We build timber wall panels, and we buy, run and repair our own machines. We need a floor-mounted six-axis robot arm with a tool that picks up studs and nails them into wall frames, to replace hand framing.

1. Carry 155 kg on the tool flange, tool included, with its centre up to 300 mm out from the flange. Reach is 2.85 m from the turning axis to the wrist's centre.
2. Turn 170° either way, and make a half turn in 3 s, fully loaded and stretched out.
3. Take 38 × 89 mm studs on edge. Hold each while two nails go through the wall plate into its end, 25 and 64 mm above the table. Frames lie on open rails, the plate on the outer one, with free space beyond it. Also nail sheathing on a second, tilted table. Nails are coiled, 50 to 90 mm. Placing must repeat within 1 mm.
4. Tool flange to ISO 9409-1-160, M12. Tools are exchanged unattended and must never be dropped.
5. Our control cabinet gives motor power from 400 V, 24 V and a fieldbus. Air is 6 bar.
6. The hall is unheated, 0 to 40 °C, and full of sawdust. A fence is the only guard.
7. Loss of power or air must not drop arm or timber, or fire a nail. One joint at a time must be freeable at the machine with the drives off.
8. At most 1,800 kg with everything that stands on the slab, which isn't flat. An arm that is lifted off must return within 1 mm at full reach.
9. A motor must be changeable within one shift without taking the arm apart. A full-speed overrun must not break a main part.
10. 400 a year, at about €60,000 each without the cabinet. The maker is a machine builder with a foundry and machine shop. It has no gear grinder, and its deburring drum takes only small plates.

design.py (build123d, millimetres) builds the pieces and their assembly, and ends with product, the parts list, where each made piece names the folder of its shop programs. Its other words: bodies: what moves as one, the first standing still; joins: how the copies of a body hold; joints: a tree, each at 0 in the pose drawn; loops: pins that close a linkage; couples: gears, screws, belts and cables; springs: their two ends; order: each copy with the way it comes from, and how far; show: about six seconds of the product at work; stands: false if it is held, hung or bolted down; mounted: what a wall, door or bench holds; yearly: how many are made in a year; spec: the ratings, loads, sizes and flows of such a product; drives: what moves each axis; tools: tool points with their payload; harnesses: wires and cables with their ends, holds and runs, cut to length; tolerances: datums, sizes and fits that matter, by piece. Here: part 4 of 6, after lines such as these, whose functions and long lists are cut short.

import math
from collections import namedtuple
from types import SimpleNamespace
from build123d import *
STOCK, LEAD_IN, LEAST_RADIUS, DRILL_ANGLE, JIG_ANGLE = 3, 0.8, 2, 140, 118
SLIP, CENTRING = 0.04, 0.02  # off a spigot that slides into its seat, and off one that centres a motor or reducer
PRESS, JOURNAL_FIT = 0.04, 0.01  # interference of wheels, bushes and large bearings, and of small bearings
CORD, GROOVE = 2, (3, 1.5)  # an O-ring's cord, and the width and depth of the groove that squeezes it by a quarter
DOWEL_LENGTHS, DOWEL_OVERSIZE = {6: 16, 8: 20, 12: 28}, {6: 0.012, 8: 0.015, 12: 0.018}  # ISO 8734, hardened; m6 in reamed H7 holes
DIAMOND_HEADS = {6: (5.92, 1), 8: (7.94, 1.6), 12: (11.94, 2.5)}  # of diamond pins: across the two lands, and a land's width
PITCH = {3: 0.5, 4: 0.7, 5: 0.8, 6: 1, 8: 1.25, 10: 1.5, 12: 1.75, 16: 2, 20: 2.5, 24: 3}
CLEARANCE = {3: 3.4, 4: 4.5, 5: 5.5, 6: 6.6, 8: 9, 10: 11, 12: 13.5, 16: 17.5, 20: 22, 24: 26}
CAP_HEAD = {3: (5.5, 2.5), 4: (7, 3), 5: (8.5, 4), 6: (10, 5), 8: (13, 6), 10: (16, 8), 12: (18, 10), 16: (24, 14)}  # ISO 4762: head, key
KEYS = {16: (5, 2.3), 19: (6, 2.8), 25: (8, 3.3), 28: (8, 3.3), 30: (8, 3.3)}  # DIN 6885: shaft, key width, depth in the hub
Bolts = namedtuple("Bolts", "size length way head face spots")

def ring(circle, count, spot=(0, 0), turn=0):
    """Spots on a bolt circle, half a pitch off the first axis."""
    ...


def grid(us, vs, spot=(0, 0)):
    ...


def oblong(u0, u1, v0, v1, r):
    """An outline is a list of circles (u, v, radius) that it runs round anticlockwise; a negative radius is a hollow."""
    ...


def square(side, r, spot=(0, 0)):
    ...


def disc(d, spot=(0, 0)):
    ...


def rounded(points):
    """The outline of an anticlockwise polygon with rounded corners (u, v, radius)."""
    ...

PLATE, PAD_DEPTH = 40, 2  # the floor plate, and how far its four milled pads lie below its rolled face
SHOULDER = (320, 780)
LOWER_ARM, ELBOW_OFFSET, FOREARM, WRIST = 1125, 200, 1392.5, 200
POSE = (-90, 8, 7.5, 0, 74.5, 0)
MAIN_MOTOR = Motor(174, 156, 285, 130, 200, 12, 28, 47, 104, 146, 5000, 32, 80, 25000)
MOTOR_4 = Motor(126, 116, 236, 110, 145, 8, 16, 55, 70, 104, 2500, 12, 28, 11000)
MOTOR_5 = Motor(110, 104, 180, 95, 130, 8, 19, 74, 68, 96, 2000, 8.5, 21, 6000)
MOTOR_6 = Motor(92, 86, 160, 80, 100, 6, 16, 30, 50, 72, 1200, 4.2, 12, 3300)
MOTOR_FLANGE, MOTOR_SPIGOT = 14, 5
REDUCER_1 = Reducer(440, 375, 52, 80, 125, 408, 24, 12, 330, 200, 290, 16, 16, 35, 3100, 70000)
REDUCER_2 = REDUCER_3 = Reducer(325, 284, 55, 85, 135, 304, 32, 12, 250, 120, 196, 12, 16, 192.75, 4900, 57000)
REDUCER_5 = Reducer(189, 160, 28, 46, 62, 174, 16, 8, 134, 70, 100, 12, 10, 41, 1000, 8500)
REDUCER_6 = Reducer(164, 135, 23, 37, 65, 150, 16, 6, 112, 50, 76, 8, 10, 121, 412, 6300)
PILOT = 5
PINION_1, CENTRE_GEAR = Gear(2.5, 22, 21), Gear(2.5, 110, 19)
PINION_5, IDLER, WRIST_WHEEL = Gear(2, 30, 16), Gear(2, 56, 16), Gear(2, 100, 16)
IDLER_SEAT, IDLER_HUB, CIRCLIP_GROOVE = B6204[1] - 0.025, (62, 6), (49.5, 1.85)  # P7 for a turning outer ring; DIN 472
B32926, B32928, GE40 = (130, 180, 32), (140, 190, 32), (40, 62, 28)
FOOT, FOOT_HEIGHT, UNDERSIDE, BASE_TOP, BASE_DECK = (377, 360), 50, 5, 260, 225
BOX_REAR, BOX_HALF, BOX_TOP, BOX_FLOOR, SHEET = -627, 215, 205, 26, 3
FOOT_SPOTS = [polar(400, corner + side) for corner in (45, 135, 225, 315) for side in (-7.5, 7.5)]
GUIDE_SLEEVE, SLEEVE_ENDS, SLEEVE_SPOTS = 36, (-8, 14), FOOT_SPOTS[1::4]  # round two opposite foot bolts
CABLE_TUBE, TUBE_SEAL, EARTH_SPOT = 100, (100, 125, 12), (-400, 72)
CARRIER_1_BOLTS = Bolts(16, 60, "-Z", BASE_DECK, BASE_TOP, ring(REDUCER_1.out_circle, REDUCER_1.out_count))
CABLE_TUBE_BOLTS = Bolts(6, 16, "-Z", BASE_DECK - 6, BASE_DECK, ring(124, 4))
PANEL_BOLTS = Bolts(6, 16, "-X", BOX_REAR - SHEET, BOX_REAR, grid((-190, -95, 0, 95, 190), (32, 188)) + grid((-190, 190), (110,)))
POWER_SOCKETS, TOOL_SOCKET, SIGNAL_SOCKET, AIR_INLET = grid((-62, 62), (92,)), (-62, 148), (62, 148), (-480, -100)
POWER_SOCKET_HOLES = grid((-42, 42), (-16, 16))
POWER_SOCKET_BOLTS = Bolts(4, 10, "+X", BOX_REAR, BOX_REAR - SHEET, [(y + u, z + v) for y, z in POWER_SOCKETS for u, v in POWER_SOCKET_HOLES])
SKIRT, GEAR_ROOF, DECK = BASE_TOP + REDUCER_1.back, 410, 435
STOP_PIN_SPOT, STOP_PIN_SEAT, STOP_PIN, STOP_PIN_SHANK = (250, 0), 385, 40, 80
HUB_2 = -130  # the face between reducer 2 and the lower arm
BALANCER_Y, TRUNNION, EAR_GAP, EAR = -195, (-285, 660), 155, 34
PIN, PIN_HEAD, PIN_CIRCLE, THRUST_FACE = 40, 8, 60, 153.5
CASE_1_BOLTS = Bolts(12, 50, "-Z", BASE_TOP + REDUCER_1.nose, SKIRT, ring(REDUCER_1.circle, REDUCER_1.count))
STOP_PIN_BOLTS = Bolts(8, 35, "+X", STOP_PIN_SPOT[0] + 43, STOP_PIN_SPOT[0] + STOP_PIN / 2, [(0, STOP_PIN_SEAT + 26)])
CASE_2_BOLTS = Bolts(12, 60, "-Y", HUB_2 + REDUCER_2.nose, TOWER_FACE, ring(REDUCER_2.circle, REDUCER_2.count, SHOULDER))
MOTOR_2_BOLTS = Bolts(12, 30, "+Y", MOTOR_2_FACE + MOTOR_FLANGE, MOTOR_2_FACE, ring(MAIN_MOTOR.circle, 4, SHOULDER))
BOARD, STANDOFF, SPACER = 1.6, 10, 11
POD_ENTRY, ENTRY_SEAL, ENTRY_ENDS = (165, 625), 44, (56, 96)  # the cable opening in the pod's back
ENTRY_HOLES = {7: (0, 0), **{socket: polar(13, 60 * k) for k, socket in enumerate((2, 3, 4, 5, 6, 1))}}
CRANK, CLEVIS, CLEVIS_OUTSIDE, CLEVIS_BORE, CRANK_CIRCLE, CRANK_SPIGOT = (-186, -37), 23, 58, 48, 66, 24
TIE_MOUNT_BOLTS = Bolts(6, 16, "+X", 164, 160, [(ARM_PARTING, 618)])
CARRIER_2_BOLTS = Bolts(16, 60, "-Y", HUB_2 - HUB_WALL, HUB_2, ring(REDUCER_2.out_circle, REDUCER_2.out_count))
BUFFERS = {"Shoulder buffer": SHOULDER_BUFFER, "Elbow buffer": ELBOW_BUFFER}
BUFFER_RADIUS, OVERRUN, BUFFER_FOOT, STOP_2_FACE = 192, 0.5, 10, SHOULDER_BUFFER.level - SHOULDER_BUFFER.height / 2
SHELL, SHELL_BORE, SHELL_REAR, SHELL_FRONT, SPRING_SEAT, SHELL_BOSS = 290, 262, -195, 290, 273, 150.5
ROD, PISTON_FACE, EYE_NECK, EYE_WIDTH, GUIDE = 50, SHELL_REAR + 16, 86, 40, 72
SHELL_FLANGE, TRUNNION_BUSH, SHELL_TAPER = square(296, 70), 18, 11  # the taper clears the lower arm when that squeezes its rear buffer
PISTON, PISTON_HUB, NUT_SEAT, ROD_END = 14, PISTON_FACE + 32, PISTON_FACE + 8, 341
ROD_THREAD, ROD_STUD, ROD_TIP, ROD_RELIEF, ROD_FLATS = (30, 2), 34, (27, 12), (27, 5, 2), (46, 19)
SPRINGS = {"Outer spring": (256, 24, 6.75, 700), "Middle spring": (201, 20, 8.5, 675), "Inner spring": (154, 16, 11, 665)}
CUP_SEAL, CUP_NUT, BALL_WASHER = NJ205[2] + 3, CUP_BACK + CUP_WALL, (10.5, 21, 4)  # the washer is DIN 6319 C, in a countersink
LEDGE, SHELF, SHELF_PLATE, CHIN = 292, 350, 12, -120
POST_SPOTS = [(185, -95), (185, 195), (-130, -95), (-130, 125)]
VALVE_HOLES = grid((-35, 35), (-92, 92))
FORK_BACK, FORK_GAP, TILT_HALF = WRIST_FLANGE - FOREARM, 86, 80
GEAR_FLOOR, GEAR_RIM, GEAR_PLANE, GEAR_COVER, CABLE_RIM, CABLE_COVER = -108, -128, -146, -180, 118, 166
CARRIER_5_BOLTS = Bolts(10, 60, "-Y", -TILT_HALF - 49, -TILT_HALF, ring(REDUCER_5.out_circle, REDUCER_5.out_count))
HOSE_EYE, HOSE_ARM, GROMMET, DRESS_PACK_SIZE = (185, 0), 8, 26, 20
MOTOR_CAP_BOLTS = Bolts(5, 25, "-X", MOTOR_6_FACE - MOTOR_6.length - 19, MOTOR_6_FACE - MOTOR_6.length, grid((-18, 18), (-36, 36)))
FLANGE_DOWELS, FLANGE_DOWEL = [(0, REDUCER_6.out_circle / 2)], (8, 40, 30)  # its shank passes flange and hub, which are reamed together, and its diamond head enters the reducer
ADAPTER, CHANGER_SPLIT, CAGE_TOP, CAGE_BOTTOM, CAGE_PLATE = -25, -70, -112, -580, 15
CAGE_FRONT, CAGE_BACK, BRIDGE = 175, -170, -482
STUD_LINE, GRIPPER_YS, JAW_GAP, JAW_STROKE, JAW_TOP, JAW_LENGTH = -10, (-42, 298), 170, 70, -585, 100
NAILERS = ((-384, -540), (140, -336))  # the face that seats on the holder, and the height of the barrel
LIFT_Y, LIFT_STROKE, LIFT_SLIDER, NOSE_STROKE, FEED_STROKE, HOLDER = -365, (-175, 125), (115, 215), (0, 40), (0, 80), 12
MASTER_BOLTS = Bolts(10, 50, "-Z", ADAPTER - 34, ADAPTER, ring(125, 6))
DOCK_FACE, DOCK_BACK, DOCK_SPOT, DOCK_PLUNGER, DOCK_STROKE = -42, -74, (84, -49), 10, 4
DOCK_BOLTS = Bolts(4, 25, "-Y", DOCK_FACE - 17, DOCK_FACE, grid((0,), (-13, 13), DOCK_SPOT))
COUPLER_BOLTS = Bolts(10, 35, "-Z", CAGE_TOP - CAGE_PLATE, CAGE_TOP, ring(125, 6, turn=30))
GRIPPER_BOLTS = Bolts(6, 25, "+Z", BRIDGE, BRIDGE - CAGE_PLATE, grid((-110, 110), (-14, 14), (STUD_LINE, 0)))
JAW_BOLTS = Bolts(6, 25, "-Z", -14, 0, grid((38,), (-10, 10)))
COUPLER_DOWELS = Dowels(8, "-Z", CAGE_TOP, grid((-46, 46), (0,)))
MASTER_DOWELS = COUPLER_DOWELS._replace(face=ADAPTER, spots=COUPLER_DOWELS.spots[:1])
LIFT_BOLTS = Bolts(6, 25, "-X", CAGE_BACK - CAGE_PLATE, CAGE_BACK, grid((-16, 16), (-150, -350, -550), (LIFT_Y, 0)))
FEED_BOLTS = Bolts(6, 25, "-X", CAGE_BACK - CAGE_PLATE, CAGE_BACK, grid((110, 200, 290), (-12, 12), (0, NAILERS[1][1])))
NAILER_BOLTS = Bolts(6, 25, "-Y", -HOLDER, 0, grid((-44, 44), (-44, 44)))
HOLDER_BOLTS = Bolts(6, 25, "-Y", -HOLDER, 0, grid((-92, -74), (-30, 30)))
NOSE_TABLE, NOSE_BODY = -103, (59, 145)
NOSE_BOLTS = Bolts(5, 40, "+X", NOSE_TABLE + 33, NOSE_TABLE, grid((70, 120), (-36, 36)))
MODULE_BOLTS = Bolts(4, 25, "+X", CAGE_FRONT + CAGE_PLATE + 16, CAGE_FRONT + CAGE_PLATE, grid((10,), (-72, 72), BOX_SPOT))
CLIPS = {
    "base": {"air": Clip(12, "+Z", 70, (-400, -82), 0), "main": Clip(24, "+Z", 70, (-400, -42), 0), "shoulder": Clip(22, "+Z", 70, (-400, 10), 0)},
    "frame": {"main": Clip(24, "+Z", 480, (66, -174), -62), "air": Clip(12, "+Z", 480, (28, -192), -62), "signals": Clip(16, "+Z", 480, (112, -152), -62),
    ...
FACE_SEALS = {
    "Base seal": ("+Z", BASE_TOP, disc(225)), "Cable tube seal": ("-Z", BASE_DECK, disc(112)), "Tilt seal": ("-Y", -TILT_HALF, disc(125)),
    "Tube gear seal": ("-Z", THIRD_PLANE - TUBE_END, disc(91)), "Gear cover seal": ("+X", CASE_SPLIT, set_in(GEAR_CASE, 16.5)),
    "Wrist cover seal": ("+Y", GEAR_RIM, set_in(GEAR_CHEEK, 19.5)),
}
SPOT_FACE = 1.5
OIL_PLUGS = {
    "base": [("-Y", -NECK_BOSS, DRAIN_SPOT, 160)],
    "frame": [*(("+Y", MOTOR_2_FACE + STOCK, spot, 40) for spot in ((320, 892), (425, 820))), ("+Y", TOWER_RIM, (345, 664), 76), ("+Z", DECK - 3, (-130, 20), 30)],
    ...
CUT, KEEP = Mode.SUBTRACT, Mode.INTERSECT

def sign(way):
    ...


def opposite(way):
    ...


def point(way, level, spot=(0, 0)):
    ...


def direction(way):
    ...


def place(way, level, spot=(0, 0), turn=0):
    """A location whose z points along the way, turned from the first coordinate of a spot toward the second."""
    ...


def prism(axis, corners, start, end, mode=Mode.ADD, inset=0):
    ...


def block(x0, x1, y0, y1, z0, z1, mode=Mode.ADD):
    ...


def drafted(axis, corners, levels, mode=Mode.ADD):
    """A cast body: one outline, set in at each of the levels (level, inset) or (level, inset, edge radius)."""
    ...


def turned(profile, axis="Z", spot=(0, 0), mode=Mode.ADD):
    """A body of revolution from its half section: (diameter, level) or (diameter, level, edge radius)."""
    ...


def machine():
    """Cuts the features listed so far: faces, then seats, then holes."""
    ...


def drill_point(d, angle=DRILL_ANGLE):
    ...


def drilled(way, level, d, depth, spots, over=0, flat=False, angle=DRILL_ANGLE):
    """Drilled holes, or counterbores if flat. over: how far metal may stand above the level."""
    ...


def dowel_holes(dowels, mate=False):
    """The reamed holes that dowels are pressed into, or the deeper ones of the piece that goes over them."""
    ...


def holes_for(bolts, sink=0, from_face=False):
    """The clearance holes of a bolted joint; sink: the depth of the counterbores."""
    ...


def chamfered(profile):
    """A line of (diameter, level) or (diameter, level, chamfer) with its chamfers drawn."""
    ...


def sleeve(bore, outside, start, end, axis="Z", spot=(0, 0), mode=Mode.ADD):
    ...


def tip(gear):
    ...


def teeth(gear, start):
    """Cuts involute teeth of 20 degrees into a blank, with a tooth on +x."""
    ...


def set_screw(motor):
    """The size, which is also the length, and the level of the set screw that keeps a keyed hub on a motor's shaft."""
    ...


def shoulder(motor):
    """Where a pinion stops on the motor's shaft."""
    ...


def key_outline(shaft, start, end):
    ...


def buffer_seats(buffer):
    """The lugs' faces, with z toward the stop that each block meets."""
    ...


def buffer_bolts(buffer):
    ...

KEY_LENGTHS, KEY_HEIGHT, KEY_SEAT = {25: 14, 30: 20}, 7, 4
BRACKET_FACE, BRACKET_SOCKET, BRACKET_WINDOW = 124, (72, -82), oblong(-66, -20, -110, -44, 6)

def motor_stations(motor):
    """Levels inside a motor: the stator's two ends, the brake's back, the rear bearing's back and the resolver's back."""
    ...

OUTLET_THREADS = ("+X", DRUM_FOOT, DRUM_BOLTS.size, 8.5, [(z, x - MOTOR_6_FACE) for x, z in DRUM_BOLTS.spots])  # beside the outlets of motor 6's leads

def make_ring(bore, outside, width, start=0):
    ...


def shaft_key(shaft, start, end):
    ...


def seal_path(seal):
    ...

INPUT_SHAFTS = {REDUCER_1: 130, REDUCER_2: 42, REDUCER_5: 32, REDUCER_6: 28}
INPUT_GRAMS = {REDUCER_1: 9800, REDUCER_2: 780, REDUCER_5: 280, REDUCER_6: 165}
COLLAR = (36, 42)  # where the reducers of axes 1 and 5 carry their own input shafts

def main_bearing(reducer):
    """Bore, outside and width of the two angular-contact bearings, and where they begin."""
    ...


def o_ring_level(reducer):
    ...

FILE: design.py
def make_reducer_carrier(reducer):
    d, pilot, bore = reducer.carrier, reducer.pilot - SLIP, INPUT_SHAFTS[reducer] + 0.1
    floor = [(bore, -PILOT)] if reducer == REDUCER_1 else [(bore, reducer.length / 2), (0, reducer.length / 2), (0, -PILOT)]
    spots = ring(reducer.out_circle, reducer.out_count)
    with BuildPart() as carrier:
        turned(chamfered([(pilot, -PILOT, 0.8), (pilot, 0), (d, 0, 1), (d, reducer.length), (bore, reducer.length), *floor]))
        if reducer in (REDUCER_1, REDUCER_5):
            sleeve(bore - 1, bore + 6, COLLAR[0] - 0.05, COLLAR[1] + 0.05, mode=CUT)
        if reducer == REDUCER_5:
            holes_for(Bolts(reducer.out_screw, 0, "+Z", CARRIER_5_BOLTS.face - CARRIER_5_BOLTS.head, 0, spots), sink=14)
        else:
            drilled("-Z", 0, reducer.out_screw, 2.2 * reducer.out_screw, spots)
        if reducer == REDUCER_6:
            drilled("-Z", 0, FLANGE_DOWEL[0], 10, [(y, -z) for y, z in FLANGE_DOWELS])
        machine()
    return carrier.part


def make_main_bearing(reducer):
    bore, outside, width = main_bearing(reducer)[0]
    return make_ring(bore + 0.06, outside, width)


def make_lip_seal(bore, outside, width):
    with BuildPart() as seal:
        turned([(bore, 0), (outside, 0), (outside, width), (outside - 3, width), (outside - 3, 2), (bore + 3, 2), (bore + 3, width - 1), (bore, width - 1)])
    return seal.part


def make_reducer_seal(reducer):
    (bore, outside, _), (near, _) = main_bearing(reducer)
    return make_lip_seal(bore, outside, near - 4)


def make_input_gear(reducer, motor, gap):
    """On the motor's shaft, measured from its flange, which lies the gap behind the reducer."""
    width, depth = KEYS[motor.shaft]
    with BuildPart() as gear:
        turned(chamfered([(motor.shaft, shoulder(motor), 0.5), (INPUT_SHAFTS[reducer], shoulder(motor)), (INPUT_SHAFTS[reducer], gap + reducer.length * 0.4, 1),
                          (0, gap + reducer.length * 0.4), (0, motor.reach + 2), (motor.shaft, motor.reach + 2)]))
        block(0, motor.shaft / 2 + depth, -width / 2, width / 2, 0, motor.reach, CUT)
        size, level = set_screw(motor)
        prism("Y", disc(size, (0, level)), 0, INPUT_SHAFTS[reducer], CUT)
    return gear.part


def make_centre_gear():
    start, hub = REDUCER_1.length + 3, INPUT_SHAFTS[REDUCER_1]
    with BuildPart() as gear:
        turned([(108, 30), (hub, 30), (hub, start), (tip(CENTRE_GEAR), start), (tip(CENTRE_GEAR), start + CENTRE_GEAR.width), (108, start + CENTRE_GEAR.width)])
        sleeve(hub - 1, hub + 6, *COLLAR)
        teeth(CENTRE_GEAR, start)
    return gear.part


def make_input_shaft():
    start, d = -TILT_HALF - GEAR_PLANE, INPUT_SHAFTS[REDUCER_5]
    with BuildPart() as shaft:
        turned(chamfered([(0, 32), (d, 32), (d, start), (25 + PRESS, start), (25 + PRESS, start + WRIST_WHEEL.width, 0.8), (0, start + WRIST_WHEEL.width)]))
        sleeve(d - 1, d + 6, *COLLAR)
        shaft_key(25, start + 1, start + 1 + KEY_LENGTHS[25])
    return shaft.part


# ---------------------------------------------------------------- bought: standard parts

def make_inner_ring(bore, outside, width, corner=0.3):
    track = bore + 0.32 * (outside - bore)
    with BuildPart() as part:
        turned(chamfered([(bore, 0, corner), (track, 0), (track, width), (bore, width, corner)]))
    return part.part


def make_outer_ring(bore, outside, width):
    return make_ring(bore + 0.32 * (outside - bore) + 0.1, outside, width)


def make_cap_screw(size, length):
    head, key = CAP_HEAD[size]
    with BuildPart() as screw:
        turned(chamfered([(0, -length), (size, -length, min(0.6, size / 10)), (size, 0), (head, 0), (head, size, size / 10), (0, size)]))
        with BuildSketch(Plane.XY.offset(size)):
            RegularPolygon(key / 2, 6, major_radius=False)
        extrude(amount=-0.55 * size, mode=CUT)
    return screw.part


def hexagon(across, start, end, mode=Mode.ADD):
    with BuildSketch(Plane.XY.offset(start)) as sketch:
        RegularPolygon(across / 2, 6, major_radius=False)
    extrude(sketch.sketch, end - start, mode=mode)


def make_set_screw(size):
    with BuildPart() as screw:
        turned(chamfered([(0, -size), (size, -size, size / 10), (size, 0), (0, 0)]))
        hexagon(size / 2, -0.39 * size, 0, CUT)
    return screw.part


def make_nut(size, across, height, collar=0):
    with BuildPart() as nut:
        hexagon(across, 0, height)
        if collar:
            turned([(0, height), (0.94 * across, height), (0.8 * across, height + collar), (0, height + collar)])
        prism("Z", disc(size), 0, height + collar, CUT)
    return nut.part


BALL_WASHER_TOP = BALL_WASHER[2] - drill_point(BALL_WASHER[1] - BALL_WASHER[0], JIG_ANGLE)


def make_ball_washer():
    bore, outside, height = BALL_WASHER
    with BuildPart() as washer:
        turned([(bore, BALL_WASHER_TOP - height), (outside, 0), (outside - 1, BALL_WASHER_TOP), (bore, BALL_WASHER_TOP)])
    return washer.part


EARTH_COLLAR = 5


def make_earth_stud():
    with BuildPart() as earth:
        prism("Z", disc(6), -9, 16)
        hexagon(13, 0, EARTH_COLLAR)
        hexagon(10, EARTH_COLLAR + 1.5, 12)
    return earth.part


def make_entry_seal():
    with BuildPart() as seal:
        prism("X", disc(ENTRY_SEAL + 5), *ENTRY_ENDS)
        for socket, spot in ENTRY_HOLES.items():
            prism("X", disc(6.8 if socket == 7 else 6.2, spot), *ENTRY_ENDS, CUT)
    return seal.part


def make_foot_bolt():
    with BuildPart() as bolt:
        turned(chamfered([(0, -90), (24, -90, 0.6), (24, 0), (0, 0)]))
        hexagon(36, 0, 15)
    return bolt.part


def make_dowel(d, length):
    ground = d + DOWEL_OVERSIZE[d]
    with BuildPart() as dowel:
        turned(chamfered([(0, 0), (ground, 0, d / 10), (ground, length, d / 10), (0, length)]))
    return dowel.part


def make_diamond_pin(d, length, shank=None):
    """Its head bears on two lands, and gives way along x."""
    ground, (head, land), shank = d + DOWEL_OVERSIZE[d], DIAMOND_HEADS[d], shank or length / 2
    flank = [(land / 2, -head / 2), (0.3 * d, 0), (land / 2, head / 2)]
    with BuildPart() as pin:
        turned(chamfered([(0, 0), (ground, 0, d / 10), (ground, shank), (head, shank), (head, length, d / 10), (0, length)]))
        with BuildSketch(Plane.XY.offset(shank)):
            Circle(d)
            Polygon(*flank, *((-x, -y) for x, y in flank), mode=CUT)
        extrude(amount=length, mode=CUT)
    return pin.part


def make_key(length):
    with BuildPart() as key:
        prism("X", key_outline(25, 0, length), 0, KEY_HEIGHT)
    return key.part


def make_lock_nut(thread, outside, width):
    with BuildPart() as nut:
        turned([(thread, 0), ((thread + outside) / 2 - 3, 0), (outside, width / 3), (outside, width), (thread, width)])
        with PolarLocations(outside / 2, 4):
            Box(outside / 16, outside / 12, 3 * width, mode=CUT)
    return nut.part


def make_flanged_bush():
    bore, flange = PIN + PRESS, THRUST_FACE - SHELL_BOSS - 0.3  # pressed in, it closes to the pin's size and leaves 0.04
    with BuildPart() as bush:
        turned(chamfered([(bore, -TRUNNION_BUSH), (PIN + 4 + PRESS, -TRUNNION_BUSH, 0.5), (PIN + 4 + PRESS, 0), (58, 0), (58, flange, 1), (bore, flange, 0.8)]))
    return bush.part


def make_eye_ball():
    bore, _, width = GE40
    with BuildPart() as ball:
        sleeve(bore, 46, -width / 2, width / 2)
        sleeve(bore, 53, -11, 11)
    return ball.part


def make_tube_grommet():
    """It shuts the forearm's rear end; the wrist's cables turn in its lip."""
    with BuildPart() as grommet:
        turned([(18, 0), (60, 0), (60, -10), (66, -10), (68.4, -8), (68.4, 0), (76, 0), (76, 2, 1), (18, 2)])
    return grommet.part


def make_circlip():
    with BuildPart() as circlip:
        sleeve(41, CIRCLIP_GROOVE[0], 0, 1.75)
        block(0, CIRCLIP_GROOVE[0], -4, 4, 0, 1.75, CUT)
    return circlip.part


def make_oil_plug():
    with BuildPart() as plug:
        turned(chamfered([(0, -10), (16, -10, 1), (16, 0), (21, 0), (21, 4, 0.5), (0, 4)]))
        hexagon(8, -3, 4, CUT)
    return plug.part


def make_standoff():
    with BuildPart() as standoff:
        hexagon(5.5, 0, STANDOFF)
        prism("Z", disc(3), -6, 0)
        prism("Z", disc(3), STANDOFF - 6, STANDOFF, CUT)
    return standoff.part


def make_spacer():
    with BuildPart() as spacer:
        hexagon(5.5, 0, SPACER)
        prism("Z", disc(3), 0, SPACER, CUT)
    return spacer.part


def clip_eye(bore):
    return (bore / 2 + 10, bore / 2 + 2.5)


def make_clip(bore):
    """A lined P-clip: its screw at the origin, the cable along x."""
    with BuildPart() as clip:
        prism("X", disc(bore + 4, clip_eye(bore)), -8, 8)
        block(-8, 8, -8, clip_eye(bore)[0], 0, 2)
        prism("X", disc(bore, clip_eye(bore)), -8, 8, CUT)
        prism("Z", disc(CLEARANCE[6]), 0, 2, CUT)
    return clip.part


def make_grommet():
    with BuildPart() as grommet:
        sleeve(DRESS_PACK_SIZE, GROMMET, -HOSE_ARM - 4, 0)
        sleeve(DRESS_PACK_SIZE, GROMMET + 6, 0, 4)
    return grommet.part


def make_buffer(buffer):
    with BuildPart() as part:
        drafted("Z", oblong(-buffer.width / 2, buffer.width / 2, -buffer.height / 2, buffer.height / 2, 4), [(0, 0), (buffer.length, 0, 2)])
        holes_for(buffer_bolts(buffer), sink=buffer.length - BUFFER_FOOT)
        machine()
    return part.part


def make_tie_mount():
    with BuildPart() as mount:
        drafted("Z", square(48, 6), [(0, 0), (10, 2)])
        prism("Z", disc(16), 4, 10, CUT)
        prism("Z", disc(CLEARANCE[6]), 0, 4, CUT)
    return mount.part


def make_battery():
    with BuildPart() as battery:
        prism("Z", oblong(-48, 48, -10, 10, 4), 0, 2)
        drafted("Z", oblong(-34, 34, -18, 18, 5), [(0, 0), (36, 0, 4)])
        drilled("+Z", 2, CLEARANCE[4], 2, grid((-42, 42), (0,)))
        machine()
    return battery.part


SOCKET_BACK, SOCKET_MOUTH = 12, 28


def make_power_socket():
    with BuildPart() as socket:
        prism("Z", oblong(-47, 47, -22, 22, 4), 0, 9)
        prism("Z", oblong(-33, 33, -18, 18, 3), -SOCKET_BACK, 0)
        prism("Z", oblong(-37, 37, -21, 21, 5), 0, 30)
        prism("Z", oblong(-33, 33, -17, 17, 3), 18, 30, CUT)
        drilled("-Z", 0, 4, 9, POWER_SOCKET_HOLES)
        machine()
    return socket.part


def make_round_socket(outside, bore):
    with BuildPart() as socket:
        hexagon(outside + 2, 0, 6)
        turned([(0, -SOCKET_BACK), (20, -SOCKET_BACK), (20, 0), (outside, 0), (outside, SOCKET_MOUTH), (bore, SOCKET_MOUTH), (bore, SOCKET_MOUTH - 1.5), (0, SOCKET_MOUTH - 1.5)])
    return socket.part


# Each 5/2 valve returns by its spring: it feeds its RESTING outlet while its coil is off, and its WORKING outlet only while it is on.
RESTING, WORKING, VALVE_STATIONS = -22, 22, (-60, -36, -12, 12, 36, 60)
VALVE_PORTS = grid((RESTING, WORKING), VALVE_STATIONS)
VALVE_HEIGHT, FITTING = 66, 10
# Push-in fittings, and M12 and M8 sockets of the bought units: way, level and spots
PORTS = {
    "valves": [("-Y", -84, [(0, 24)]), ("+Y", 84, [(0, 24)]), ("+X", 42, [(-30, 24)])],
    "master": [("+X", 98, grid((-10, 10, 30), (-48,))), ("+Y", 42, [(86, -48)])],
    "dock": [("+X", DOCK_SPOT[0] + 14, [(DOCK_FACE - 12, DOCK_SPOT[1])])],
    "nailer": [("+X", 24, [(55, 70)])],
    "tool side": [("-Y", -42, grid((-121, -103, -85), (-85,))), ("+Y", 42, [(-108, -85)])],
    "gripper": [("+Y", 28, grid((-40, 20, 80), (-518,))), ("-Y", -28, grid((-40, 20, 80), (-518,)))],
    "lift": [("+Z", -25, [(-140, LIFT_Y + 88)])],
    "feed": [("-Y", NAILERS[1][0] - 50, grid((-146,), (-15, 15), (0, NAILERS[1][1]))), ("-Z", NAILERS[1][1] - 30, [(-146, NAILERS[1][0] - 35)])],
    "nose": [("+Y", NOSE_BODY[1], grid((NOSE_TABLE + 20,), (-28, 0, 28)))],
    "module": [("-X", MODULE_BOLTS.face, grid((52,), (-370, -410))), ("-X", MODULE_BOLTS.face, grid((92,), (-423, -401, -379, -357)))],
}


def ports(unit):
    for way, level, spots in PORTS[unit]:
        for spot in spots:
            prism(way, disc(16, spot), level - sign(way), level + sign(way) * FITTING)


def make_valve_terminal():
    with BuildPart() as terminal:
        prism("Z", oblong(-45, 45, -100, 100, 4), 0, 10)
        prism("Z", oblong(-42, 42, -84, 84, 3), 10, 38)
        with Locations(*[(0, y, 46) for y in VALVE_STATIONS]):
            Box(78, 21, 20)
        with Locations(*[(x, y, VALVE_HEIGHT - 6) for x, y in VALVE_PORTS]):
            Cylinder(8, 12)
        ports("valves")
        drilled("+Z", 10, CLEARANCE[5], 10, VALVE_HOLES)
        machine()
    return terminal.part


# ---------------------------------------------------------------- bought: the tool's units

def make_changer_master():
    with BuildPart() as master:
        turned(chamfered([(0, CHANGER_SPLIT - 22), (70, CHANGER_SPLIT - 22, 4), (70, CHANGER_SPLIT), (160, CHANGER_SPLIT, 2), (160, ADAPTER, 2), (60 - SLIP, ADAPTER),
                          (60 - SLIP, ADAPTER + PILOT, 0.8), (0, ADAPTER + PILOT)]))
        prism("Z", oblong(-105, 98, -42, 42, 6), CHANGER_SPLIT, ADAPTER - 3)
        ports("master")
        drilled("-Y", DOCK_FACE, DOCK_BOLTS.size, 10, DOCK_BOLTS.spots)
        drilled("-Y", DOCK_FACE, 3.5, 10, [DOCK_SPOT])  # unlock port
        holes_for(MASTER_BOLTS, sink=11)
        dowel_holes(MASTER_DOWELS, mate=True)
        machine()
    return master.part


def make_dock_valve():
    x, z = DOCK_SPOT
    with BuildPart() as valve:
        prism("Y", oblong(x - 14, x + 14, z - 19, z + 19, 2), DOCK_BACK - 12, DOCK_FACE)
        block(x - 9, x + 9, DOCK_BACK - 12, DOCK_BACK, z - 19, z + 19, CUT)
        prism("Y", disc(DOCK_PLUNGER + 0.06, DOCK_SPOT), DOCK_BACK, DOCK_BACK + 10, CUT)
        prism("Y", disc(DOCK_PLUNGER + 4.06, DOCK_SPOT), DOCK_BACK + 10, DOCK_BACK + 16 + DOCK_STROKE, CUT)
        ports("dock")
        drilled("+Y", DOCK_FACE, 3.5, 6, [DOCK_SPOT])  # outlet
        holes_for(DOCK_BOLTS, sink=DOCK_BOLTS.head - DOCK_BACK)
        machine()
    return valve.part

def make_dock_plunger():
    with BuildPart() as plunger:
        turned([(0, DOCK_BACK - 8), (DOCK_PLUNGER, DOCK_BACK - 8, 4.5), (DOCK_PLUNGER, DOCK_BACK + 10), (DOCK_PLUNGER + 4, DOCK_BACK + 10), (DOCK_PLUNGER + 4, DOCK_BACK + 16), (0, DOCK_BACK + 16)], "Y", DOCK_SPOT)
    return plunger.part


def make_changer_tool_side():
    with BuildPart() as coupler:
        turned(chamfered([(0, CAGE_TOP), (160, CAGE_TOP, 2), (160, CHANGER_SPLIT, 2), (0, CHANGER_SPLIT)]))
        prism("Z", oblong(-135, 105, -42, 42, 6), CAGE_TOP + 12, CHANGER_SPLIT)
        prism("Z", disc(70), CHANGER_SPLIT - 23, CHANGER_SPLIT, CUT)
        ports("tool side")
        drilled("-Z", CAGE_TOP, 10, 24, COUPLER_BOLTS.spots)
        drilled("-Z", CAGE_TOP, 18, 43, MASTER_BOLTS.spots)
        dowel_holes(COUPLER_DOWELS)
        machine()
    return coupler.part


GRIPPER_FACE = JAW_TOP + 18


def make_gripper():
    with BuildPart() as gripper:
        prism("X", oblong(-28, 28, GRIPPER_FACE, GRIPPER_BOLTS.face, 3), STUD_LINE - 152, STUD_LINE + 152)
        block(STUD_LINE - JAW_GAP / 2 - 52, STUD_LINE + JAW_GAP / 2 + 52, -12.05, 12.05, GRIPPER_FACE, GRIPPER_FACE + 8, CUT)
        block(STUD_LINE - JAW_GAP / 2 - 52, STUD_LINE + JAW_GAP / 2 + 52, -19.05, 19.05, GRIPPER_FACE + 7.95, GRIPPER_FACE + 20.05, CUT)
        block(STUD_LINE - JAW_GAP / 2 + JAW_STROKE, STUD_LINE + JAW_GAP / 2 - JAW_STROKE, -20, 20, GRIPPER_FACE, GRIPPER_FACE + 21)
        ports("gripper")
        drilled("+Z", GRIPPER_BOLTS.face, 6, 14, GRIPPER_BOLTS.spots)
        machine()
    return gripper.part


def make_gripper_slide():
    with BuildPart() as slide:
        block(0, 52, -22, 22, 0, 17)
        block(0, 52, -12, 12, 17, 26)
        block(0, 52, -19, 19, 26, 38)
        drilled("-Z", 0, 6, 14, JAW_BOLTS.spots)
        machine()
    return slide.part


RAIL_FACE = -122


def make_lift_unit():
    with BuildPart() as unit:
        prism("Z", oblong(CAGE_BACK, RAIL_FACE, LIFT_Y - 30, LIFT_Y + 30, 4), -612, -62)
        prism("Z", oblong(CAGE_BACK, RAIL_FACE + 14, LIFT_Y - 34, LIFT_Y + 32, 4), -170, -62)
        prism("Z", oblong(CAGE_BACK - 4, RAIL_FACE + 14, LIFT_Y - 32, LIFT_Y + 122, 8), -62, -25)
        prism("Z", square(56, 6, (CAGE_BACK + 30, LIFT_Y + 88)), CAGE_TOP + 3, -62)
        block(RAIL_FACE - 20.05, RAIL_FACE, LIFT_Y - 12.05, LIFT_Y + 12.05, NAILERS[0][1] + LIFT_STROKE[0] + LIFT_SLIDER[0], NAILERS[0][1] + LIFT_STROKE[1] + LIFT_SLIDER[1], CUT)
        ports("lift")
        drilled("-X", CAGE_BACK, 6, 14, LIFT_BOLTS.spots)
        machine()
    return unit.part


def make_lift_carriage():
    """Measured from its nailer's seat."""
    face, middle = RAIL_FACE - STUD_LINE, LIFT_Y - NAILERS[0][0]
    with BuildPart() as carriage:
        block(face - 20, face + 1, middle - 12, middle + 12, *LIFT_SLIDER)
        block(face + 0.5, NOSE_TABLE, 0, middle + 26, -45, LIFT_SLIDER[1])
        block(face + 0.5, NOSE_TABLE, 0, 130, -45, 45)
        drilled("+X", NOSE_TABLE, NOSE_BOLTS.size, 9, NOSE_BOLTS.spots)
        machine()
    return carriage.part


NOSE_RODS = grid((NOSE_TABLE + 20,), (-22, 0, 22))


def make_nose_unit():
    start, end = NOSE_BODY
    with BuildPart() as unit:
        prism("Y", oblong(NOSE_TABLE, NOSE_TABLE + 40, -45, 45, 3), start, end)
        for spot in NOSE_RODS:
            prism("Y", disc(12.06, spot), start, end - 4, CUT)
        prism("Y", disc(25.06, NOSE_RODS[1]), start + 30, start + 40 + NOSE_STROKE[1], CUT)
        ports("nose")
        holes_for(NOSE_BOLTS, sink=7)
        machine()
    return unit.part


def make_nose_carriage():
    start = NOSE_BODY[0]
    with BuildPart() as carriage:
        prism("Y", oblong(NOSE_TABLE + 1, -66, -45, 45, 3), 0, 18)
        for spot in NOSE_RODS:
            prism("Y", disc(12, spot), 18, start + 40)
        prism("Y", disc(25, NOSE_RODS[1]), start + 30, start + 40)
        drilled("-Y", 0, 6, 16, HOLDER_BOLTS.spots)
        machine()
    return carriage.part


def make_feed_unit():
    y, z = NAILERS[1]
    with BuildPart() as unit:
        prism("Y", oblong(CAGE_BACK, RAIL_FACE, z - 30, z + 30, 4), y - 50, y + 178)
        block(RAIL_FACE - 20.05, RAIL_FACE, y, y + 80 + FEED_STROKE[1], z - 12.05, z + 12.05, CUT)
        ports("feed")
        drilled("-X", CAGE_BACK, 6, 14, FEED_BOLTS.spots)
        machine()
    return unit.part


def make_feed_carriage():
    face = RAIL_FACE - STUD_LINE
    with BuildPart() as carriage:
        block(face - 20, face + 1, 0, 80, -12, 12)
        block(face + 0.5, face + 10, 0, 80, -28, 28)
        block(face + 1, -66, 0, 30, -45, 45)
        drilled("-Y", 0, 6, 16, HOLDER_BOLTS.spots)
        machine()
    return carriage.part


NAILER_GRIP, NAILER_INLET = (0, 26), 262


def make_nailer_body():
    """A coil nailer: its barrel along +y from the face that seats on the holder, its handle up."""
    with BuildPart() as body:
        drafted("Y", square(112, 18), [(0, 0), (16, 0)])
        drafted("Y", square(110, 40), [(8, 0), (70, 3), (118, 12, 12)])
        drafted("X", rounded([(3, 30, 4), (92, 30, 4), (72, 82, 14), (48, 98, 6), (3, 98, 4)]), [(-24, 0, 3), (24, 0, 3)])
        turned([(0, 90), (32, 90), (32, 182), (48, 182), (50, 194), (66, 204, 4), (66, 243, 5), (22, 243), (22, NAILER_INLET), (0, NAILER_INLET)], "Z", NAILER_GRIP)
        ports("nailer")
        drilled("-Y", 0, 6, 15, NAILER_BOLTS.spots)
        machine()
    return body.part


def make_nailer_cap():
    with BuildPart() as cap:
        turned([(0, 0), (104, 0), (104, -34, 6), (84, -66, 10), (34, -70), (30, -78, 2), (0, -78)], "Y")
        for spot in ring(84, 4):
            prism("Y", disc(16, spot), -70, -30, CUT)
            prism("Y", disc(10, spot), -36, -30)
        prism("Y", disc(14), -78, -72, CUT)
    return cap.part


def make_nailer_grip():
    with BuildPart() as grip:
        sleeve(32, 44, 98, 182, "Z", NAILER_GRIP)
    return grip.part


def make_nailer_magazine():
    with BuildPart() as magazine:
        turned([(0, 118), (62, 118), (58, 146, 4), (36, 150), (34, 205), (18, 208), (16, 232), (0, 232)], "Y")
        prism("X", rounded([(122, 10, 3), (200, 10, 3), (196, 42, 6), (160, 58, 10), (158, 110, 3), (122, 110, 3)]), -20, 20)
        turned([(0, 72), (128, 72, 8), (140, 92), (140, 146), (148, 148), (148, 160), (138, 176, 8), (40, 180), (0, 180)], "Y", (0, 162))
        with Locations(*[place("+Y", 176, (0, 162), turn) for turn in (0, 60, 120)]):
            Box(120, 4, 11)
        prism("Z", disc(26, (28, 168)), -26, 44)
    return magazine.part


def make_bus_module():
    (y, low), (_, high), face = *MODULE_BOLTS.spots, MODULE_BOLTS.face
    with BuildPart() as module:
        prism("X", oblong(y - 16, y + 16, low - 8, high + 8, 4), face, MODULE_BOLTS.head)
        prism("X", oblong(y - 44, y + 28, low + 10, high - 10, 5), face, face + 40)
        ports("module")
        holes_for(MODULE_BOLTS)
        machine()
    return module.part


# ---------------------------------------------------------------- the links' places

BASE = Pos(0, 0, PLATE - PAD_DEPTH)
FRAME = BASE * Rot(0, 0, POSE[0])
ARM = FRAME * Pos(SHOULDER[0], 0, SHOULDER[1]) * Rot(0, POSE[1], 0)
HOUSING = ARM * Pos(0, 0, LOWER_ARM) * Rot(0, POSE[2], 0)
TUBE = HOUSING * Pos(0, 0, ELBOW_OFFSET) * Rot(POSE[3], 0, 0)
FORK = TUBE * Pos(FOREARM, 0, 0)
TILT = FORK * Rot(0, POSE[4], 0)
DISC = TILT * Rot(POSE[5], 0, 0)
TOOL = DISC * Pos(WRIST, 0, 0) * Rot(0, -90, 0)


def crank_reach(lean):
    """From the balancer's trunnions to the crank pin, with the lower arm at that lean."""
    return (Pos(SHOULDER[0] - TRUNNION[0], 0, SHOULDER[1] - TRUNNION[1]) * Rot(0, lean, 0) * Pos(CRANK[0], 0, CRANK[1])).position


REACH = crank_reach(POSE[1])
DRAWN_OUT = REACH.length - ROD_END - EYE_NECK
BALANCER = FRAME * Pos(TRUNNION[0], BALANCER_Y, TRUNNION[1]) * Rot(0, -math.degrees(math.atan2(REACH.Z, REACH.X)), 0)
PULL_ROD, EYE = BALANCER * Pos(DRAWN_OUT, 0, 0), BALANCER * Pos(REACH.length, 0, 0)
SPRING_LENGTH = SPRING_SEAT - PISTON_FACE - DRAWN_OUT
BRACKET = HOUSING * Pos(BRACKET_FACE, 0, CHIN) * Rot(0, 0, 90)


def coil_spring(outside, wire, *_):
    return make_ring(outside - 2 * wire, outside, SPRING_LENGTH)


def make_outer_spring():
    return coil_spring(*SPRINGS["Outer spring"])


def make_middle_spring():
    return coil_spring(*SPRINGS["Middle spring"])


def make_inner_spring():
    return coil_spring(*SPRINGS["Inner spring"])


def at(link, *xyz):
    return [round(v, 3) for v in (link * Pos(*xyz)).position]


def along(link, way):
    way = direction(way) if isinstance(way, str) else Vector(way).normalized()
    return [round(v, 7) for v in (link * Pos(way)).position - link.position]


# ---------------------------------------------------------------- pieces

WHITE, IRON, CAST_ALU, ALU, MILD = "#d9dbd9 paint", "ductile iron", "aluminium A356", "aluminium 6061-T6", "mild steel S235"
GEAR_STEEL, SHAFT_STEEL = "case-hardening steel 16MnCr5", "alloy steel 42CrMo4"
MADE = [
    (IRON, WHITE, "Base, Frame, Lower arm, Balancer shell, Arm housing, Tube shaft, Extender, Wrist fork, Tilt housing"),
    (CAST_ALU, WHITE, "Gear cover, Wrist gear cover, Wrist cable cover"),
    (GEAR_STEEL, "steel", "Axis 1 pinion, Axis 4 pinion, Axis 5 pinion, First wheel, Second wheel, Wrist wheel, Second shaft, Third shaft, Tube gear, Idler"),
    (SHAFT_STEEL, "steel", "Idler pin, Guide sleeve, Eye sleeve, Eccentric cup, Piston, Wrist journal"),
    (SHAFT_STEEL, WHITE, "Stop pin, Trunnion pin, Crank pin, Rod guide, Rod eye, Flange hub"),
    (SHAFT_STEEL, "chrome", "Pull rod"),
    (SHAFT_STEEL, "blackened steel", "Tool flange"),
    ("spring steel", "blackened steel", "Outer spring, Middle spring, Inner spring"),
    (MILD, "#2c2c2e paint", "Floor plate"),
    (MILD, "#55585a paint", "Cable arm"),
    (MILD, "#7b7f83 paint", "Cable guide"),
    (MILD, WHITE, "Base lid, Connector plate, Board lid, Hatch, Button guard, Balancer end plate, Balancer cap, Hose arm"),
    (MILD, "zinc steel", "Cable tube, Elbow bracket, Gland plate, Jaw pad"),
    (ALU, WHITE, "Motor cap"),
    (ALU, "aluminium", "Shelf post, Valve shelf, Tool adapter, Top plate, Front plate, Back plate, Gripper bridge, Lift guard, Nailer holder"),
    (ALU, "black anodised aluminium", "Jaw"),
    ("ABS", "black plastic", "Window cover"),
    ("rubber NBR", "black rubber", "Button membrane, Board gasket, Hatch gasket, Wrist gasket"),
    ("foam", "black rubber", "Lid gasket, Panel gasket, Window gasket, Drum gasket"),
    ("acetal (POM)", "black plastic", "Cable liner"),
    ("PA12", "black plastic", "Vented box, Cable drum, Loop guide"),
    ("FR4", "green", "Measuring board, Brake release board"),
]
PIECES = {name: {"folder": name.lower().replace(" ", "_"), "material": material, "finish": finish} for material, finish, names in MADE for name in names.split(", ")}
TRAVELS = {"@pedestal": 300, "@turning frame": 300, "@cable tube": 450, "@balancer": 700, "@rod guide": 200, "@piston and rod": 615, **dict.fromkeys(SPRINGS, 475),
           "Trunnion pin": 80, "Crank pin": 130, "Eye sleeve": 130, "Cable liner": 450, "Tube shaft": 520, "@third shaft": 140, "Second wheel": 80, "@tube gear": 100,
           "@gear cover": 100, "@upper arm": 300, "@lower arm": 300, "@tilt unit": 300, "@cable drum": 90, "@motor 1": 350, "@motor 2": 150, "@motor 3": 400, "@motor 4": 420, "@motor 5": 300, "@motor 6": 180,
           "Rear bearing inner ring": 120, "Tube nut": 80, "@lift axis": 400, "@feed axis": 400, "@lift nailer": 300, "@feed nailer": 300, "@gripper 1": 360, "@gripper 2": 360, "Nailer body": 100,
           **{f"@reducer {axis}": 150 for axis in (1, 2, 3, 5, 6)}}
PLACES, BODIES, JOINS, ORDER = {}, {"base": []}, [], []


def copy(piece, body, where):
    PLACES.setdefault(piece, []).append(where)
    name = f"{piece}-{len(PLACES[piece])}"
    BODIES.setdefault(body, []).append(name)
    return name


def copies(piece, shape):
    return [where * shape for where in PLACES[piece]]


def bought(piece, name, finish="steel", grams=None, threads=None, material="steel"):
    PIECES[piece] = {"bought": name, "finish": finish, **({"material": material, "grams": round(grams)} if grams else {}), **({"threads": threads} if threads else {})}
    return piece


def thread(way, level, size, depth, spots=((0, 0),), male=False, pitch=None):
    return [{"male": male, "d": size, "pitch": pitch or PITCH[size], "from": list(point(way, level, s)), "to": list(point(way, level - sign(way) * depth, s))} for s in spots]


PIECES["Shelf post"]["threads"] = thread("+Z", 0, 10, 14, male=True)
PIECES["Arm housing"]["threads"] = thread("+Z", LEDGE, 10, 18, POST_SPOTS)
PIECES["Pull rod"]["threads"] = thread("-X", ROD_END, ROD_THREAD[0], ROD_STUD, male=True, pitch=ROD_THREAD[1])
PIECES["Rod eye"]["threads"] = thread("-X", -EYE_NECK, ROD_THREAD[0], ROD_STUD + 3, pitch=ROD_THREAD[1])


def put(steps, link, way, *names, travel=None):
    """The way is the side that it comes from, or a list of moves from its place outward."""
    if isinstance(way, list):
        way_in = {"path": [[round(v * Vector(move).length, 4) for v in along(link, move)] for move in way]}
    else:
        way_in = {"from": along(link, way), "travel": travel or TRAVELS.get(names[0].split("-")[0], 60)}
    steps.append({"put": list(names), **(way_in if any("put" in step for step in steps) else {})})
    return names[0]


def put_group(steps, link, way, name, built):
    steps.append({"group": name, "steps": built})
    put(steps, link, way, "@" + name)


def fit(steps, piece, body, link, way, where=Location(), on=None, join="press"):
    """Puts one copy in from that way of the link; on: the copy that it is joined to."""
    name = put(steps, link, way, copy(piece, body, link * where))
    if on:
        JOINS.append([name, on, join])
    return name


def screw(steps, body, link, *joints):
    """Screws are torqued with thread locker, which also seals those that end in oil; on the reducers, gears and link flanges they are of grade 12.9."""
    for bolts in joints:
        piece = bought(f"Screw M{bolts.size}x{bolts.length}", f"ISO4762 M{bolts.size}x{bolts.length}", "zinc steel")
        put(steps, link, bolts.way, *[copy(piece, body, link * place(bolts.way, bolts.head, spot)) for spot in bolts.spots], travel=bolts.length + 2)


def screw_flange(steps, body, link, bolts):
    """Screws that are laid in beside a tube, from above and from below, and then driven along it."""
    for side in (1, -1):
        screw(steps, body, link, bolts._replace(spots=[spot for spot in bolts.spots if side * spot[1] > 0]))
        put(steps, link, [direction(bolts.way) * (bolts.length + 2), (0, 0, side * 250)], *steps.pop()["put"])


def hardened_dowel(name, size, length):
    return bought(name, f"hardened dowel pin {size} m6 x {length}, steel, ISO 8734", "ground steel", round(size**2 * length / 162, 1))


def diamond_pin(name, size, length):
    return bought(name, f"hardened and ground dowel pin {size} m6 x {length} with diamond head {DIAMOND_HEADS[size][0]}, steel", "ground steel", round(size**2 * length / 215, 1))


def dowel(steps, body, link, seat_in, *sets):
    for size, way, face, spots, diamond in sets:
        length = DOWEL_LENGTHS[size]
        foot = face - sign(way) * length / 2
        names = [copy(hardened_dowel(f"Dowel {size}", size, length), body, link * place(way, foot, spot)) for spot in (spots[:-1] if diamond else spots)]
        if diamond:
            line = Vector(spots[-1]) - Vector(spots[0] if names else (0, 0))
            names.append(copy(diamond_pin(f"Diamond pin {size}", size, length), body, link * place(way, foot, spots[-1], math.degrees(math.atan2(line.Y, line.X)))))
        JOINS.extend([name, seat_in, "press"] for name in names)
        put(steps, link, way, *names, travel=length)


def plugs(steps, body, link, piece):
    bought("Oil plug", "screw plug DIN 908 M16x1.5 with captive seal", "zinc steel", 24, thread("+Z", 0, 16, 10, male=True, pitch=1.5))
    for way, level, spot, _ in OIL_PLUGS[piece]:
        fit(steps, "Oil plug", body, link, way, place(way, level - sign(way) * SPOT_FACE, spot))


HOLDS = {}


def clips(steps, body, link, piece, aside=0):
    """aside: how far the clips are moved over to pass a window."""
    for name, clip in CLIPS[piece].items():
        where = place(clip.way, clip.level, clip.spot, clip.turn)
        way = [(0, 0, 30), (0, -aside, 0), (0, 0, 260)] if aside else "+Z"
        held = fit(steps, bought(f"Clip {clip.bore}", f"rubber-lined P-clip {clip.bore} mm", "black rubber", 0.7 * clip.bore), body, link * where, way)
        screw(steps, body, link, Bolts(6, 12, clip.way, clip.level + 2 * sign(clip.way), clip.level, [clip.spot]))
        HOLDS[f"{piece} {name}"] = {"by": held, "at": at(link * where, 0, *clip_eye(clip.bore)), "along": along(link * where, "+X")}


def bearing(steps, name, code, inner, outer, link, way, where, grams=None, inner_share=0.28):
    """Both rings of a bearing; inner and outer are (body, the copy that the ring is pressed in or on, if it is)."""
    rings = [copy(bought(f"{name} {side} ring", code, grams=grams and grams * share), body, link * where) for side, share, (body, _) in (("inner", inner_share, inner), ("outer", 1 - inner_share, outer))]
    JOINS.extend([ring_name, mate, "press"] for ring_name, (_, mate) in zip(rings, (inner, outer)) if mate)
    put(steps, link, way, *rings)


def o_ring(steps, body, where, seat_d, level, way):
    fit(steps, bought(f"O ring {seat_d - 3}", f"ORING {seat_d - 3}x2", "black rubber"), body, where, way, Pos(0, 0, level))


def face_seal(steps, name, body, link):
    bore = round(seal_path(name).length / math.pi - CORD)
    fit(steps, bought(name, f"O-ring {bore}x{CORD} NBR", "black rubber", bore / 80, material="rubber NBR"), body, link, FACE_SEALS[name][0])


def panel_socket(steps, piece, body, link, way, level, spot):
    fit(steps, piece, body, link, way, place(way, level, spot))
    bought("Panel nut", "lock nut M20x1 for panel sockets", "nickel", 6, thread("-Z", 0, 20, 4, pitch=1), "brass")
    fit(steps, "Panel nut", body, link, opposite(way), place(opposite(way), level - sign(way) * SHEET, spot))


REDUCER_NAMES = {REDUCER_1: "Reducer 1", REDUCER_2: "Arm reducer", REDUCER_5: "Reducer 5", REDUCER_6: "Reducer 6"}
MOTOR_NAMES = {MAIN_MOTOR: "Main motor", MOTOR_4: "Motor 4", MOTOR_5: "Motor 5", MOTOR_6: "Motor 6"}
MOTORS, CARRIERS, INPUT_GEARS = {}, {}, {}


def motor(steps, axis, size, body, link, bolts, spot, turn, rotor_turn, gear):
    """A servo motor with its O-ring, its pinion or its reducer's input gear, and its four screws."""
    kind, way, built = MOTOR_NAMES[size], opposite(bolts.way), []
    unit = f"AC servo motor 400 V {size.watts} W {size.torque} Nm, {size.peak} Nm peak, to {3000 if size.watts > 2000 else 4500} rpm, with 24 V {1.5 * size.torque:.0f} Nm holding brake, shaft seal and resolver"
    where, turning = link * place(way, bolts.face, spot, turn), link * place(way, bolts.face, spot, rotor_turn)
    tapped_holes = thread("-Z", -size.length, MOTOR_CAP_BOLTS.size, 9, MOTOR_CAP_BOLTS.spots) + thread(*OUTLET_THREADS) if size == MOTOR_6 else None
    case = copy(bought(f"{kind} case", unit, WHITE, 0.42 * size.grams, tapped_holes, "aluminium"), body, where)
    stator = copy(bought(f"{kind} stator", unit, "copper", 0.3 * size.grams), body, where)
    rotor = copy(bought(f"{kind} rotor", unit, grams=0.17 * size.grams), f"rotor {axis}", turning)
    inside = [copy(bought(f"{kind} brake", unit, "blackened steel", 0.075 * size.grams), body, where), copy(bought(f"{kind} resolver", unit, "brass", 0.02 * size.grams), body, where),
              *(copy(bought(f"{kind} bearing", unit, grams=0.0075 * size.grams), body, where * Pos(0, 0, z - 14)) for z in (-4, motor_stations(size)[2]))]
    put(built, where, "+Z", case, stator, rotor, *inside)
    o_ring(built, body, where, size.spigot, 2, "+Z")
    INPUT_GEARS.setdefault(axis, fit(built, gear, f"rotor {axis}", turning, "+Z"))
    d, level = set_screw(size)
    fit(built, bought(f"Set screw M{d}", f"ISO4026 M{d}x{d}", "blackened steel"), f"rotor {axis}", turning, "+Y", place("+Y", size.shaft / 2 + d, (0, level)))
    put_group(steps, link, bolts.way, f"motor {axis}", built)
    if abs(bolts.head - bolts.face) > MOTOR_FLANGE:
        washer = bought(f"Washer M{bolts.size}", f"ISO7089 M{bolts.size}", "zinc steel")
        put(steps, link, bolts.way, *[copy(washer, body, link * place(bolts.way, bolts.face + sign(bolts.way) * MOTOR_FLANGE, hole)) for hole in bolts.spots])
    screw(steps, body, link, bolts)
    MOTORS[axis] = SimpleNamespace(size=size, body=body, where=where, case=case, stator=stator, rotor=rotor, axis=along(link, "+" + way[1]))


def reducer(steps, axis, size, case_body, carrier_body, where, way, carrier_place, input_body=None, input_motor=None):
    """Its input gear runs in the reducer, as a body of its own, or comes loose and goes on a motor's shaft."""
    kind, built = REDUCER_NAMES[size], []
    unit = f"cycloidal reducer {size.rated} Nm {size.ratio}:1 with main bearings"
    levels = main_bearing(size)[1]
    tapped_holes = thread("-Z", 0, size.out_screw, 2.2 * size.out_screw, ring(size.out_circle, size.out_count)) if size != REDUCER_5 else None
    cross_hole = input_motor and thread("+Y", INPUT_SHAFTS[size] / 2, set_screw(input_motor)[0], (INPUT_SHAFTS[size] - input_motor.shaft) / 2, [(0, set_screw(input_motor)[1])])
    gear = bought(f"{kind} input gear", unit, grams=INPUT_GRAMS[size], threads=cross_hole)
    parts = [copy(bought(f"{kind} case", unit, WHITE, 0.25 * size.grams), case_body, where),
             copy(bought(f"{kind} carrier", unit, "blackened steel", 0.68 * size.grams, tapped_holes), carrier_body, carrier_place),
             *(copy(bought(f"{kind} main bearing", unit, grams=0.025 * size.grams), case_body, where * Pos(0, 0, z)) for z in levels),
             copy(bought(f"{kind} lip seal", unit, "black rubber", 0.001 * size.grams, material="rubber NBR"), case_body, where * Pos(0, 0, 3))]
    CARRIERS[axis] = parts[1]
    if input_body:
        INPUT_GEARS[axis] = copy(gear, input_body, where)
        parts.append(INPUT_GEARS[axis])
    put(built, where, "+Z", *parts)
    o_ring(built, case_body, where, size.body, o_ring_level(size), opposite(way))
    put_group(steps, where, way, f"reducer {axis}", built)
    return gear


def lip_seal(steps, size, body, link, way, where, seat_in):
    name = "x".join(map(str, size))
    fit(steps, bought(f"Lip seal {size[0]}", f"radial shaft seal {name} NBR", "black rubber", size[0] * 0.8, material="rubber NBR"), body, link, way, where, seat_in)


def meshed(turn, gear, spot, mate, mate_spot):
    """How far the mate is turned so that its teeth stand in the gear's gaps."""
    line = math.degrees(math.atan2(mate_spot[1] - spot[1], mate_spot[0] - spot[0]))
    return line + 180 + (180 + (line - turn) * gear.teeth) / mate.teeth


# ---------------------------------------------------------------- order of assembly

def build_pedestal():
    frame, pedestal, lined = [], [], []
    casting = fit(frame, "Frame", "frame", FRAME, "+Z")
    lip_seal(frame, TUBE_SEAL, "frame", FRAME, "-Z", place("-Z", GEAR_ROOF + TUBE_SEAL[2]), casting)  # its lip looks down, into the oil
    where = FRAME * Pos(0, 0, BASE_TOP)
    reducer(frame, 1, REDUCER_1, "frame", "base", where, "-Z", where, "centre gear")
    screw(frame, "frame", FRAME, CASE_1_BOLTS)
    fit(frame, "Stop pin", "frame", FRAME, "-Z", place("-Z", STOP_PIN_SEAT, STOP_PIN_SPOT))
    screw(frame, "frame", FRAME, STOP_PIN_BOLTS)
    fit(pedestal, "Base", "base", BASE, "+Z")
    bought("Earth stud", "earthing stud M6 with toothed collar and nut", "brass", 14, thread("+Z", 0, 6, 9, male=True), "brass")
    fit(pedestal, "Earth stud", "base", BASE, "+Z", Pos(*EARTH_SPOT, CLIPS["base"]["main"].level))
    for seal in ("Base seal", "Cable tube seal"):
        face_seal(pedestal, seal, "base", BASE)
    put_group(pedestal, BASE, "+Z", "turning frame", frame)
    screw(pedestal, "base", BASE, CARRIER_1_BOLTS)
    tube = fit(lined, "Cable tube", "base", BASE, "-Z")
    fit(lined, "Cable liner", "base", BASE, "+Z", on=tube)
    put_group(pedestal, BASE, "-Z", "cable tube", lined)
    screw(pedestal, "base", BASE, CABLE_TUBE_BOLTS)
    plugs(pedestal, "base", BASE, "base")
    floor = fit(ORDER, "Floor plate", "base", BASE, "+Z")
    for spot in SLEEVE_SPOTS:
        fit(ORDER, "Guide sleeve", "base", BASE, "+Z", Pos(*spot), floor)
    put_group(ORDER, BASE, "+Z", "pedestal", pedestal)
    for piece, code, level in (("Washer M24", "ISO7089 M24", FOOT_HEIGHT), ("Foot bolt", "ISO4017 M24x90", FOOT_HEIGHT + 4)):
        for side in (1, -1):
            put(ORDER, BASE, [(0, 0, 95), (0, side * 400, 0)], *[copy(bought(piece, code, "zinc steel"), "base", BASE * Pos(x, y, level)) for x, y in FOOT_SPOTS if side * y > 0])

    panel, outside = [], BOX_REAR - SHEET
    fit(panel, "Connector plate", "base", BASE, "-X")
    bought("Power socket", "heavy-duty bulkhead socket 18 pin 500 V 16 A", "grey paint", 220, thread("-Z", 0, 4, 9, POWER_SOCKET_HOLES), "aluminium")
    put(panel, BASE, "-X", *[copy("Power socket", "base", BASE * place("-X", outside, spot)) for spot in POWER_SOCKETS])
    screw(panel, "base", BASE, POWER_SOCKET_BOLTS)
    neck = thread("+Z", 0, 20, SOCKET_BACK, male=True, pitch=1)
    bought("Round socket", "M23 panel socket 12 pin", "nickel", 70, neck, "brass")
    bought("Air inlet", "bulkhead push-in union 12 mm", "nickel", 60, neck, "brass")
    for spot in (SIGNAL_SOCKET, TOOL_SOCKET):
        panel_socket(panel, "Round socket", "base", BASE, "-X", outside, spot)
    fit(ORDER, "Panel gasket", "base", BASE, "-X")
    put_group(ORDER, BASE, "-X", "connector panel", panel)
    screw(ORDER, "base", BASE, PANEL_BOLTS)


def build_shoulder():
    plugs(ORDER, "frame", FRAME, "frame")
    gear = reducer(ORDER, 2, REDUCER_2, "frame", "lower arm", FRAME * place("+Y", HUB_2, SHOULDER), "-Z", ARM * place("+Y", HUB_2), input_motor=MAIN_MOTOR)
    screw(ORDER, "frame", FRAME, CASE_2_BOLTS)
    arm = []
    fit(arm, "Lower arm", "lower arm", ARM, "-Y")
    for piece, buffer in BUFFERS.items():
        bought(piece, "buffer block {}x{}x{}, polyurethane 63 Shore D, with steel screw sleeves".format(*buffer), "#d9dbd9 plastic", math.prod(buffer[:3]) / 820, material="TPU")
        for lug in buffer_seats(buffer):
            fit(arm, piece, "lower arm", ARM * lug, "+Z")
            screw(arm, "lower arm", ARM * lug, buffer_bolts(buffer))
    fit(arm, bought("Tie mount", "screw-on cable tie mount 48x48", "black plastic", 18, material="PA6"), "lower arm", ARM, "+X", place("+X", TIE_MOUNT_BOLTS.face, *TIE_MOUNT_BOLTS.spots))
    screw(arm, "lower arm", ARM, TIE_MOUNT_BOLTS)
    fit(arm, "Eye sleeve", "lower arm", ARM, "+Y", place("-Y", BALANCER_Y + GE40[2] / 2, CRANK))
    put_group(ORDER, ARM, "-Y", "lower arm", arm)
    screw(ORDER, "lower arm", ARM, CARRIER_2_BOLTS)
    motor(ORDER, 2, MAIN_MOTOR, "frame", FRAME, MOTOR_2_BOLTS, SHOULDER, 180, 0, gear)
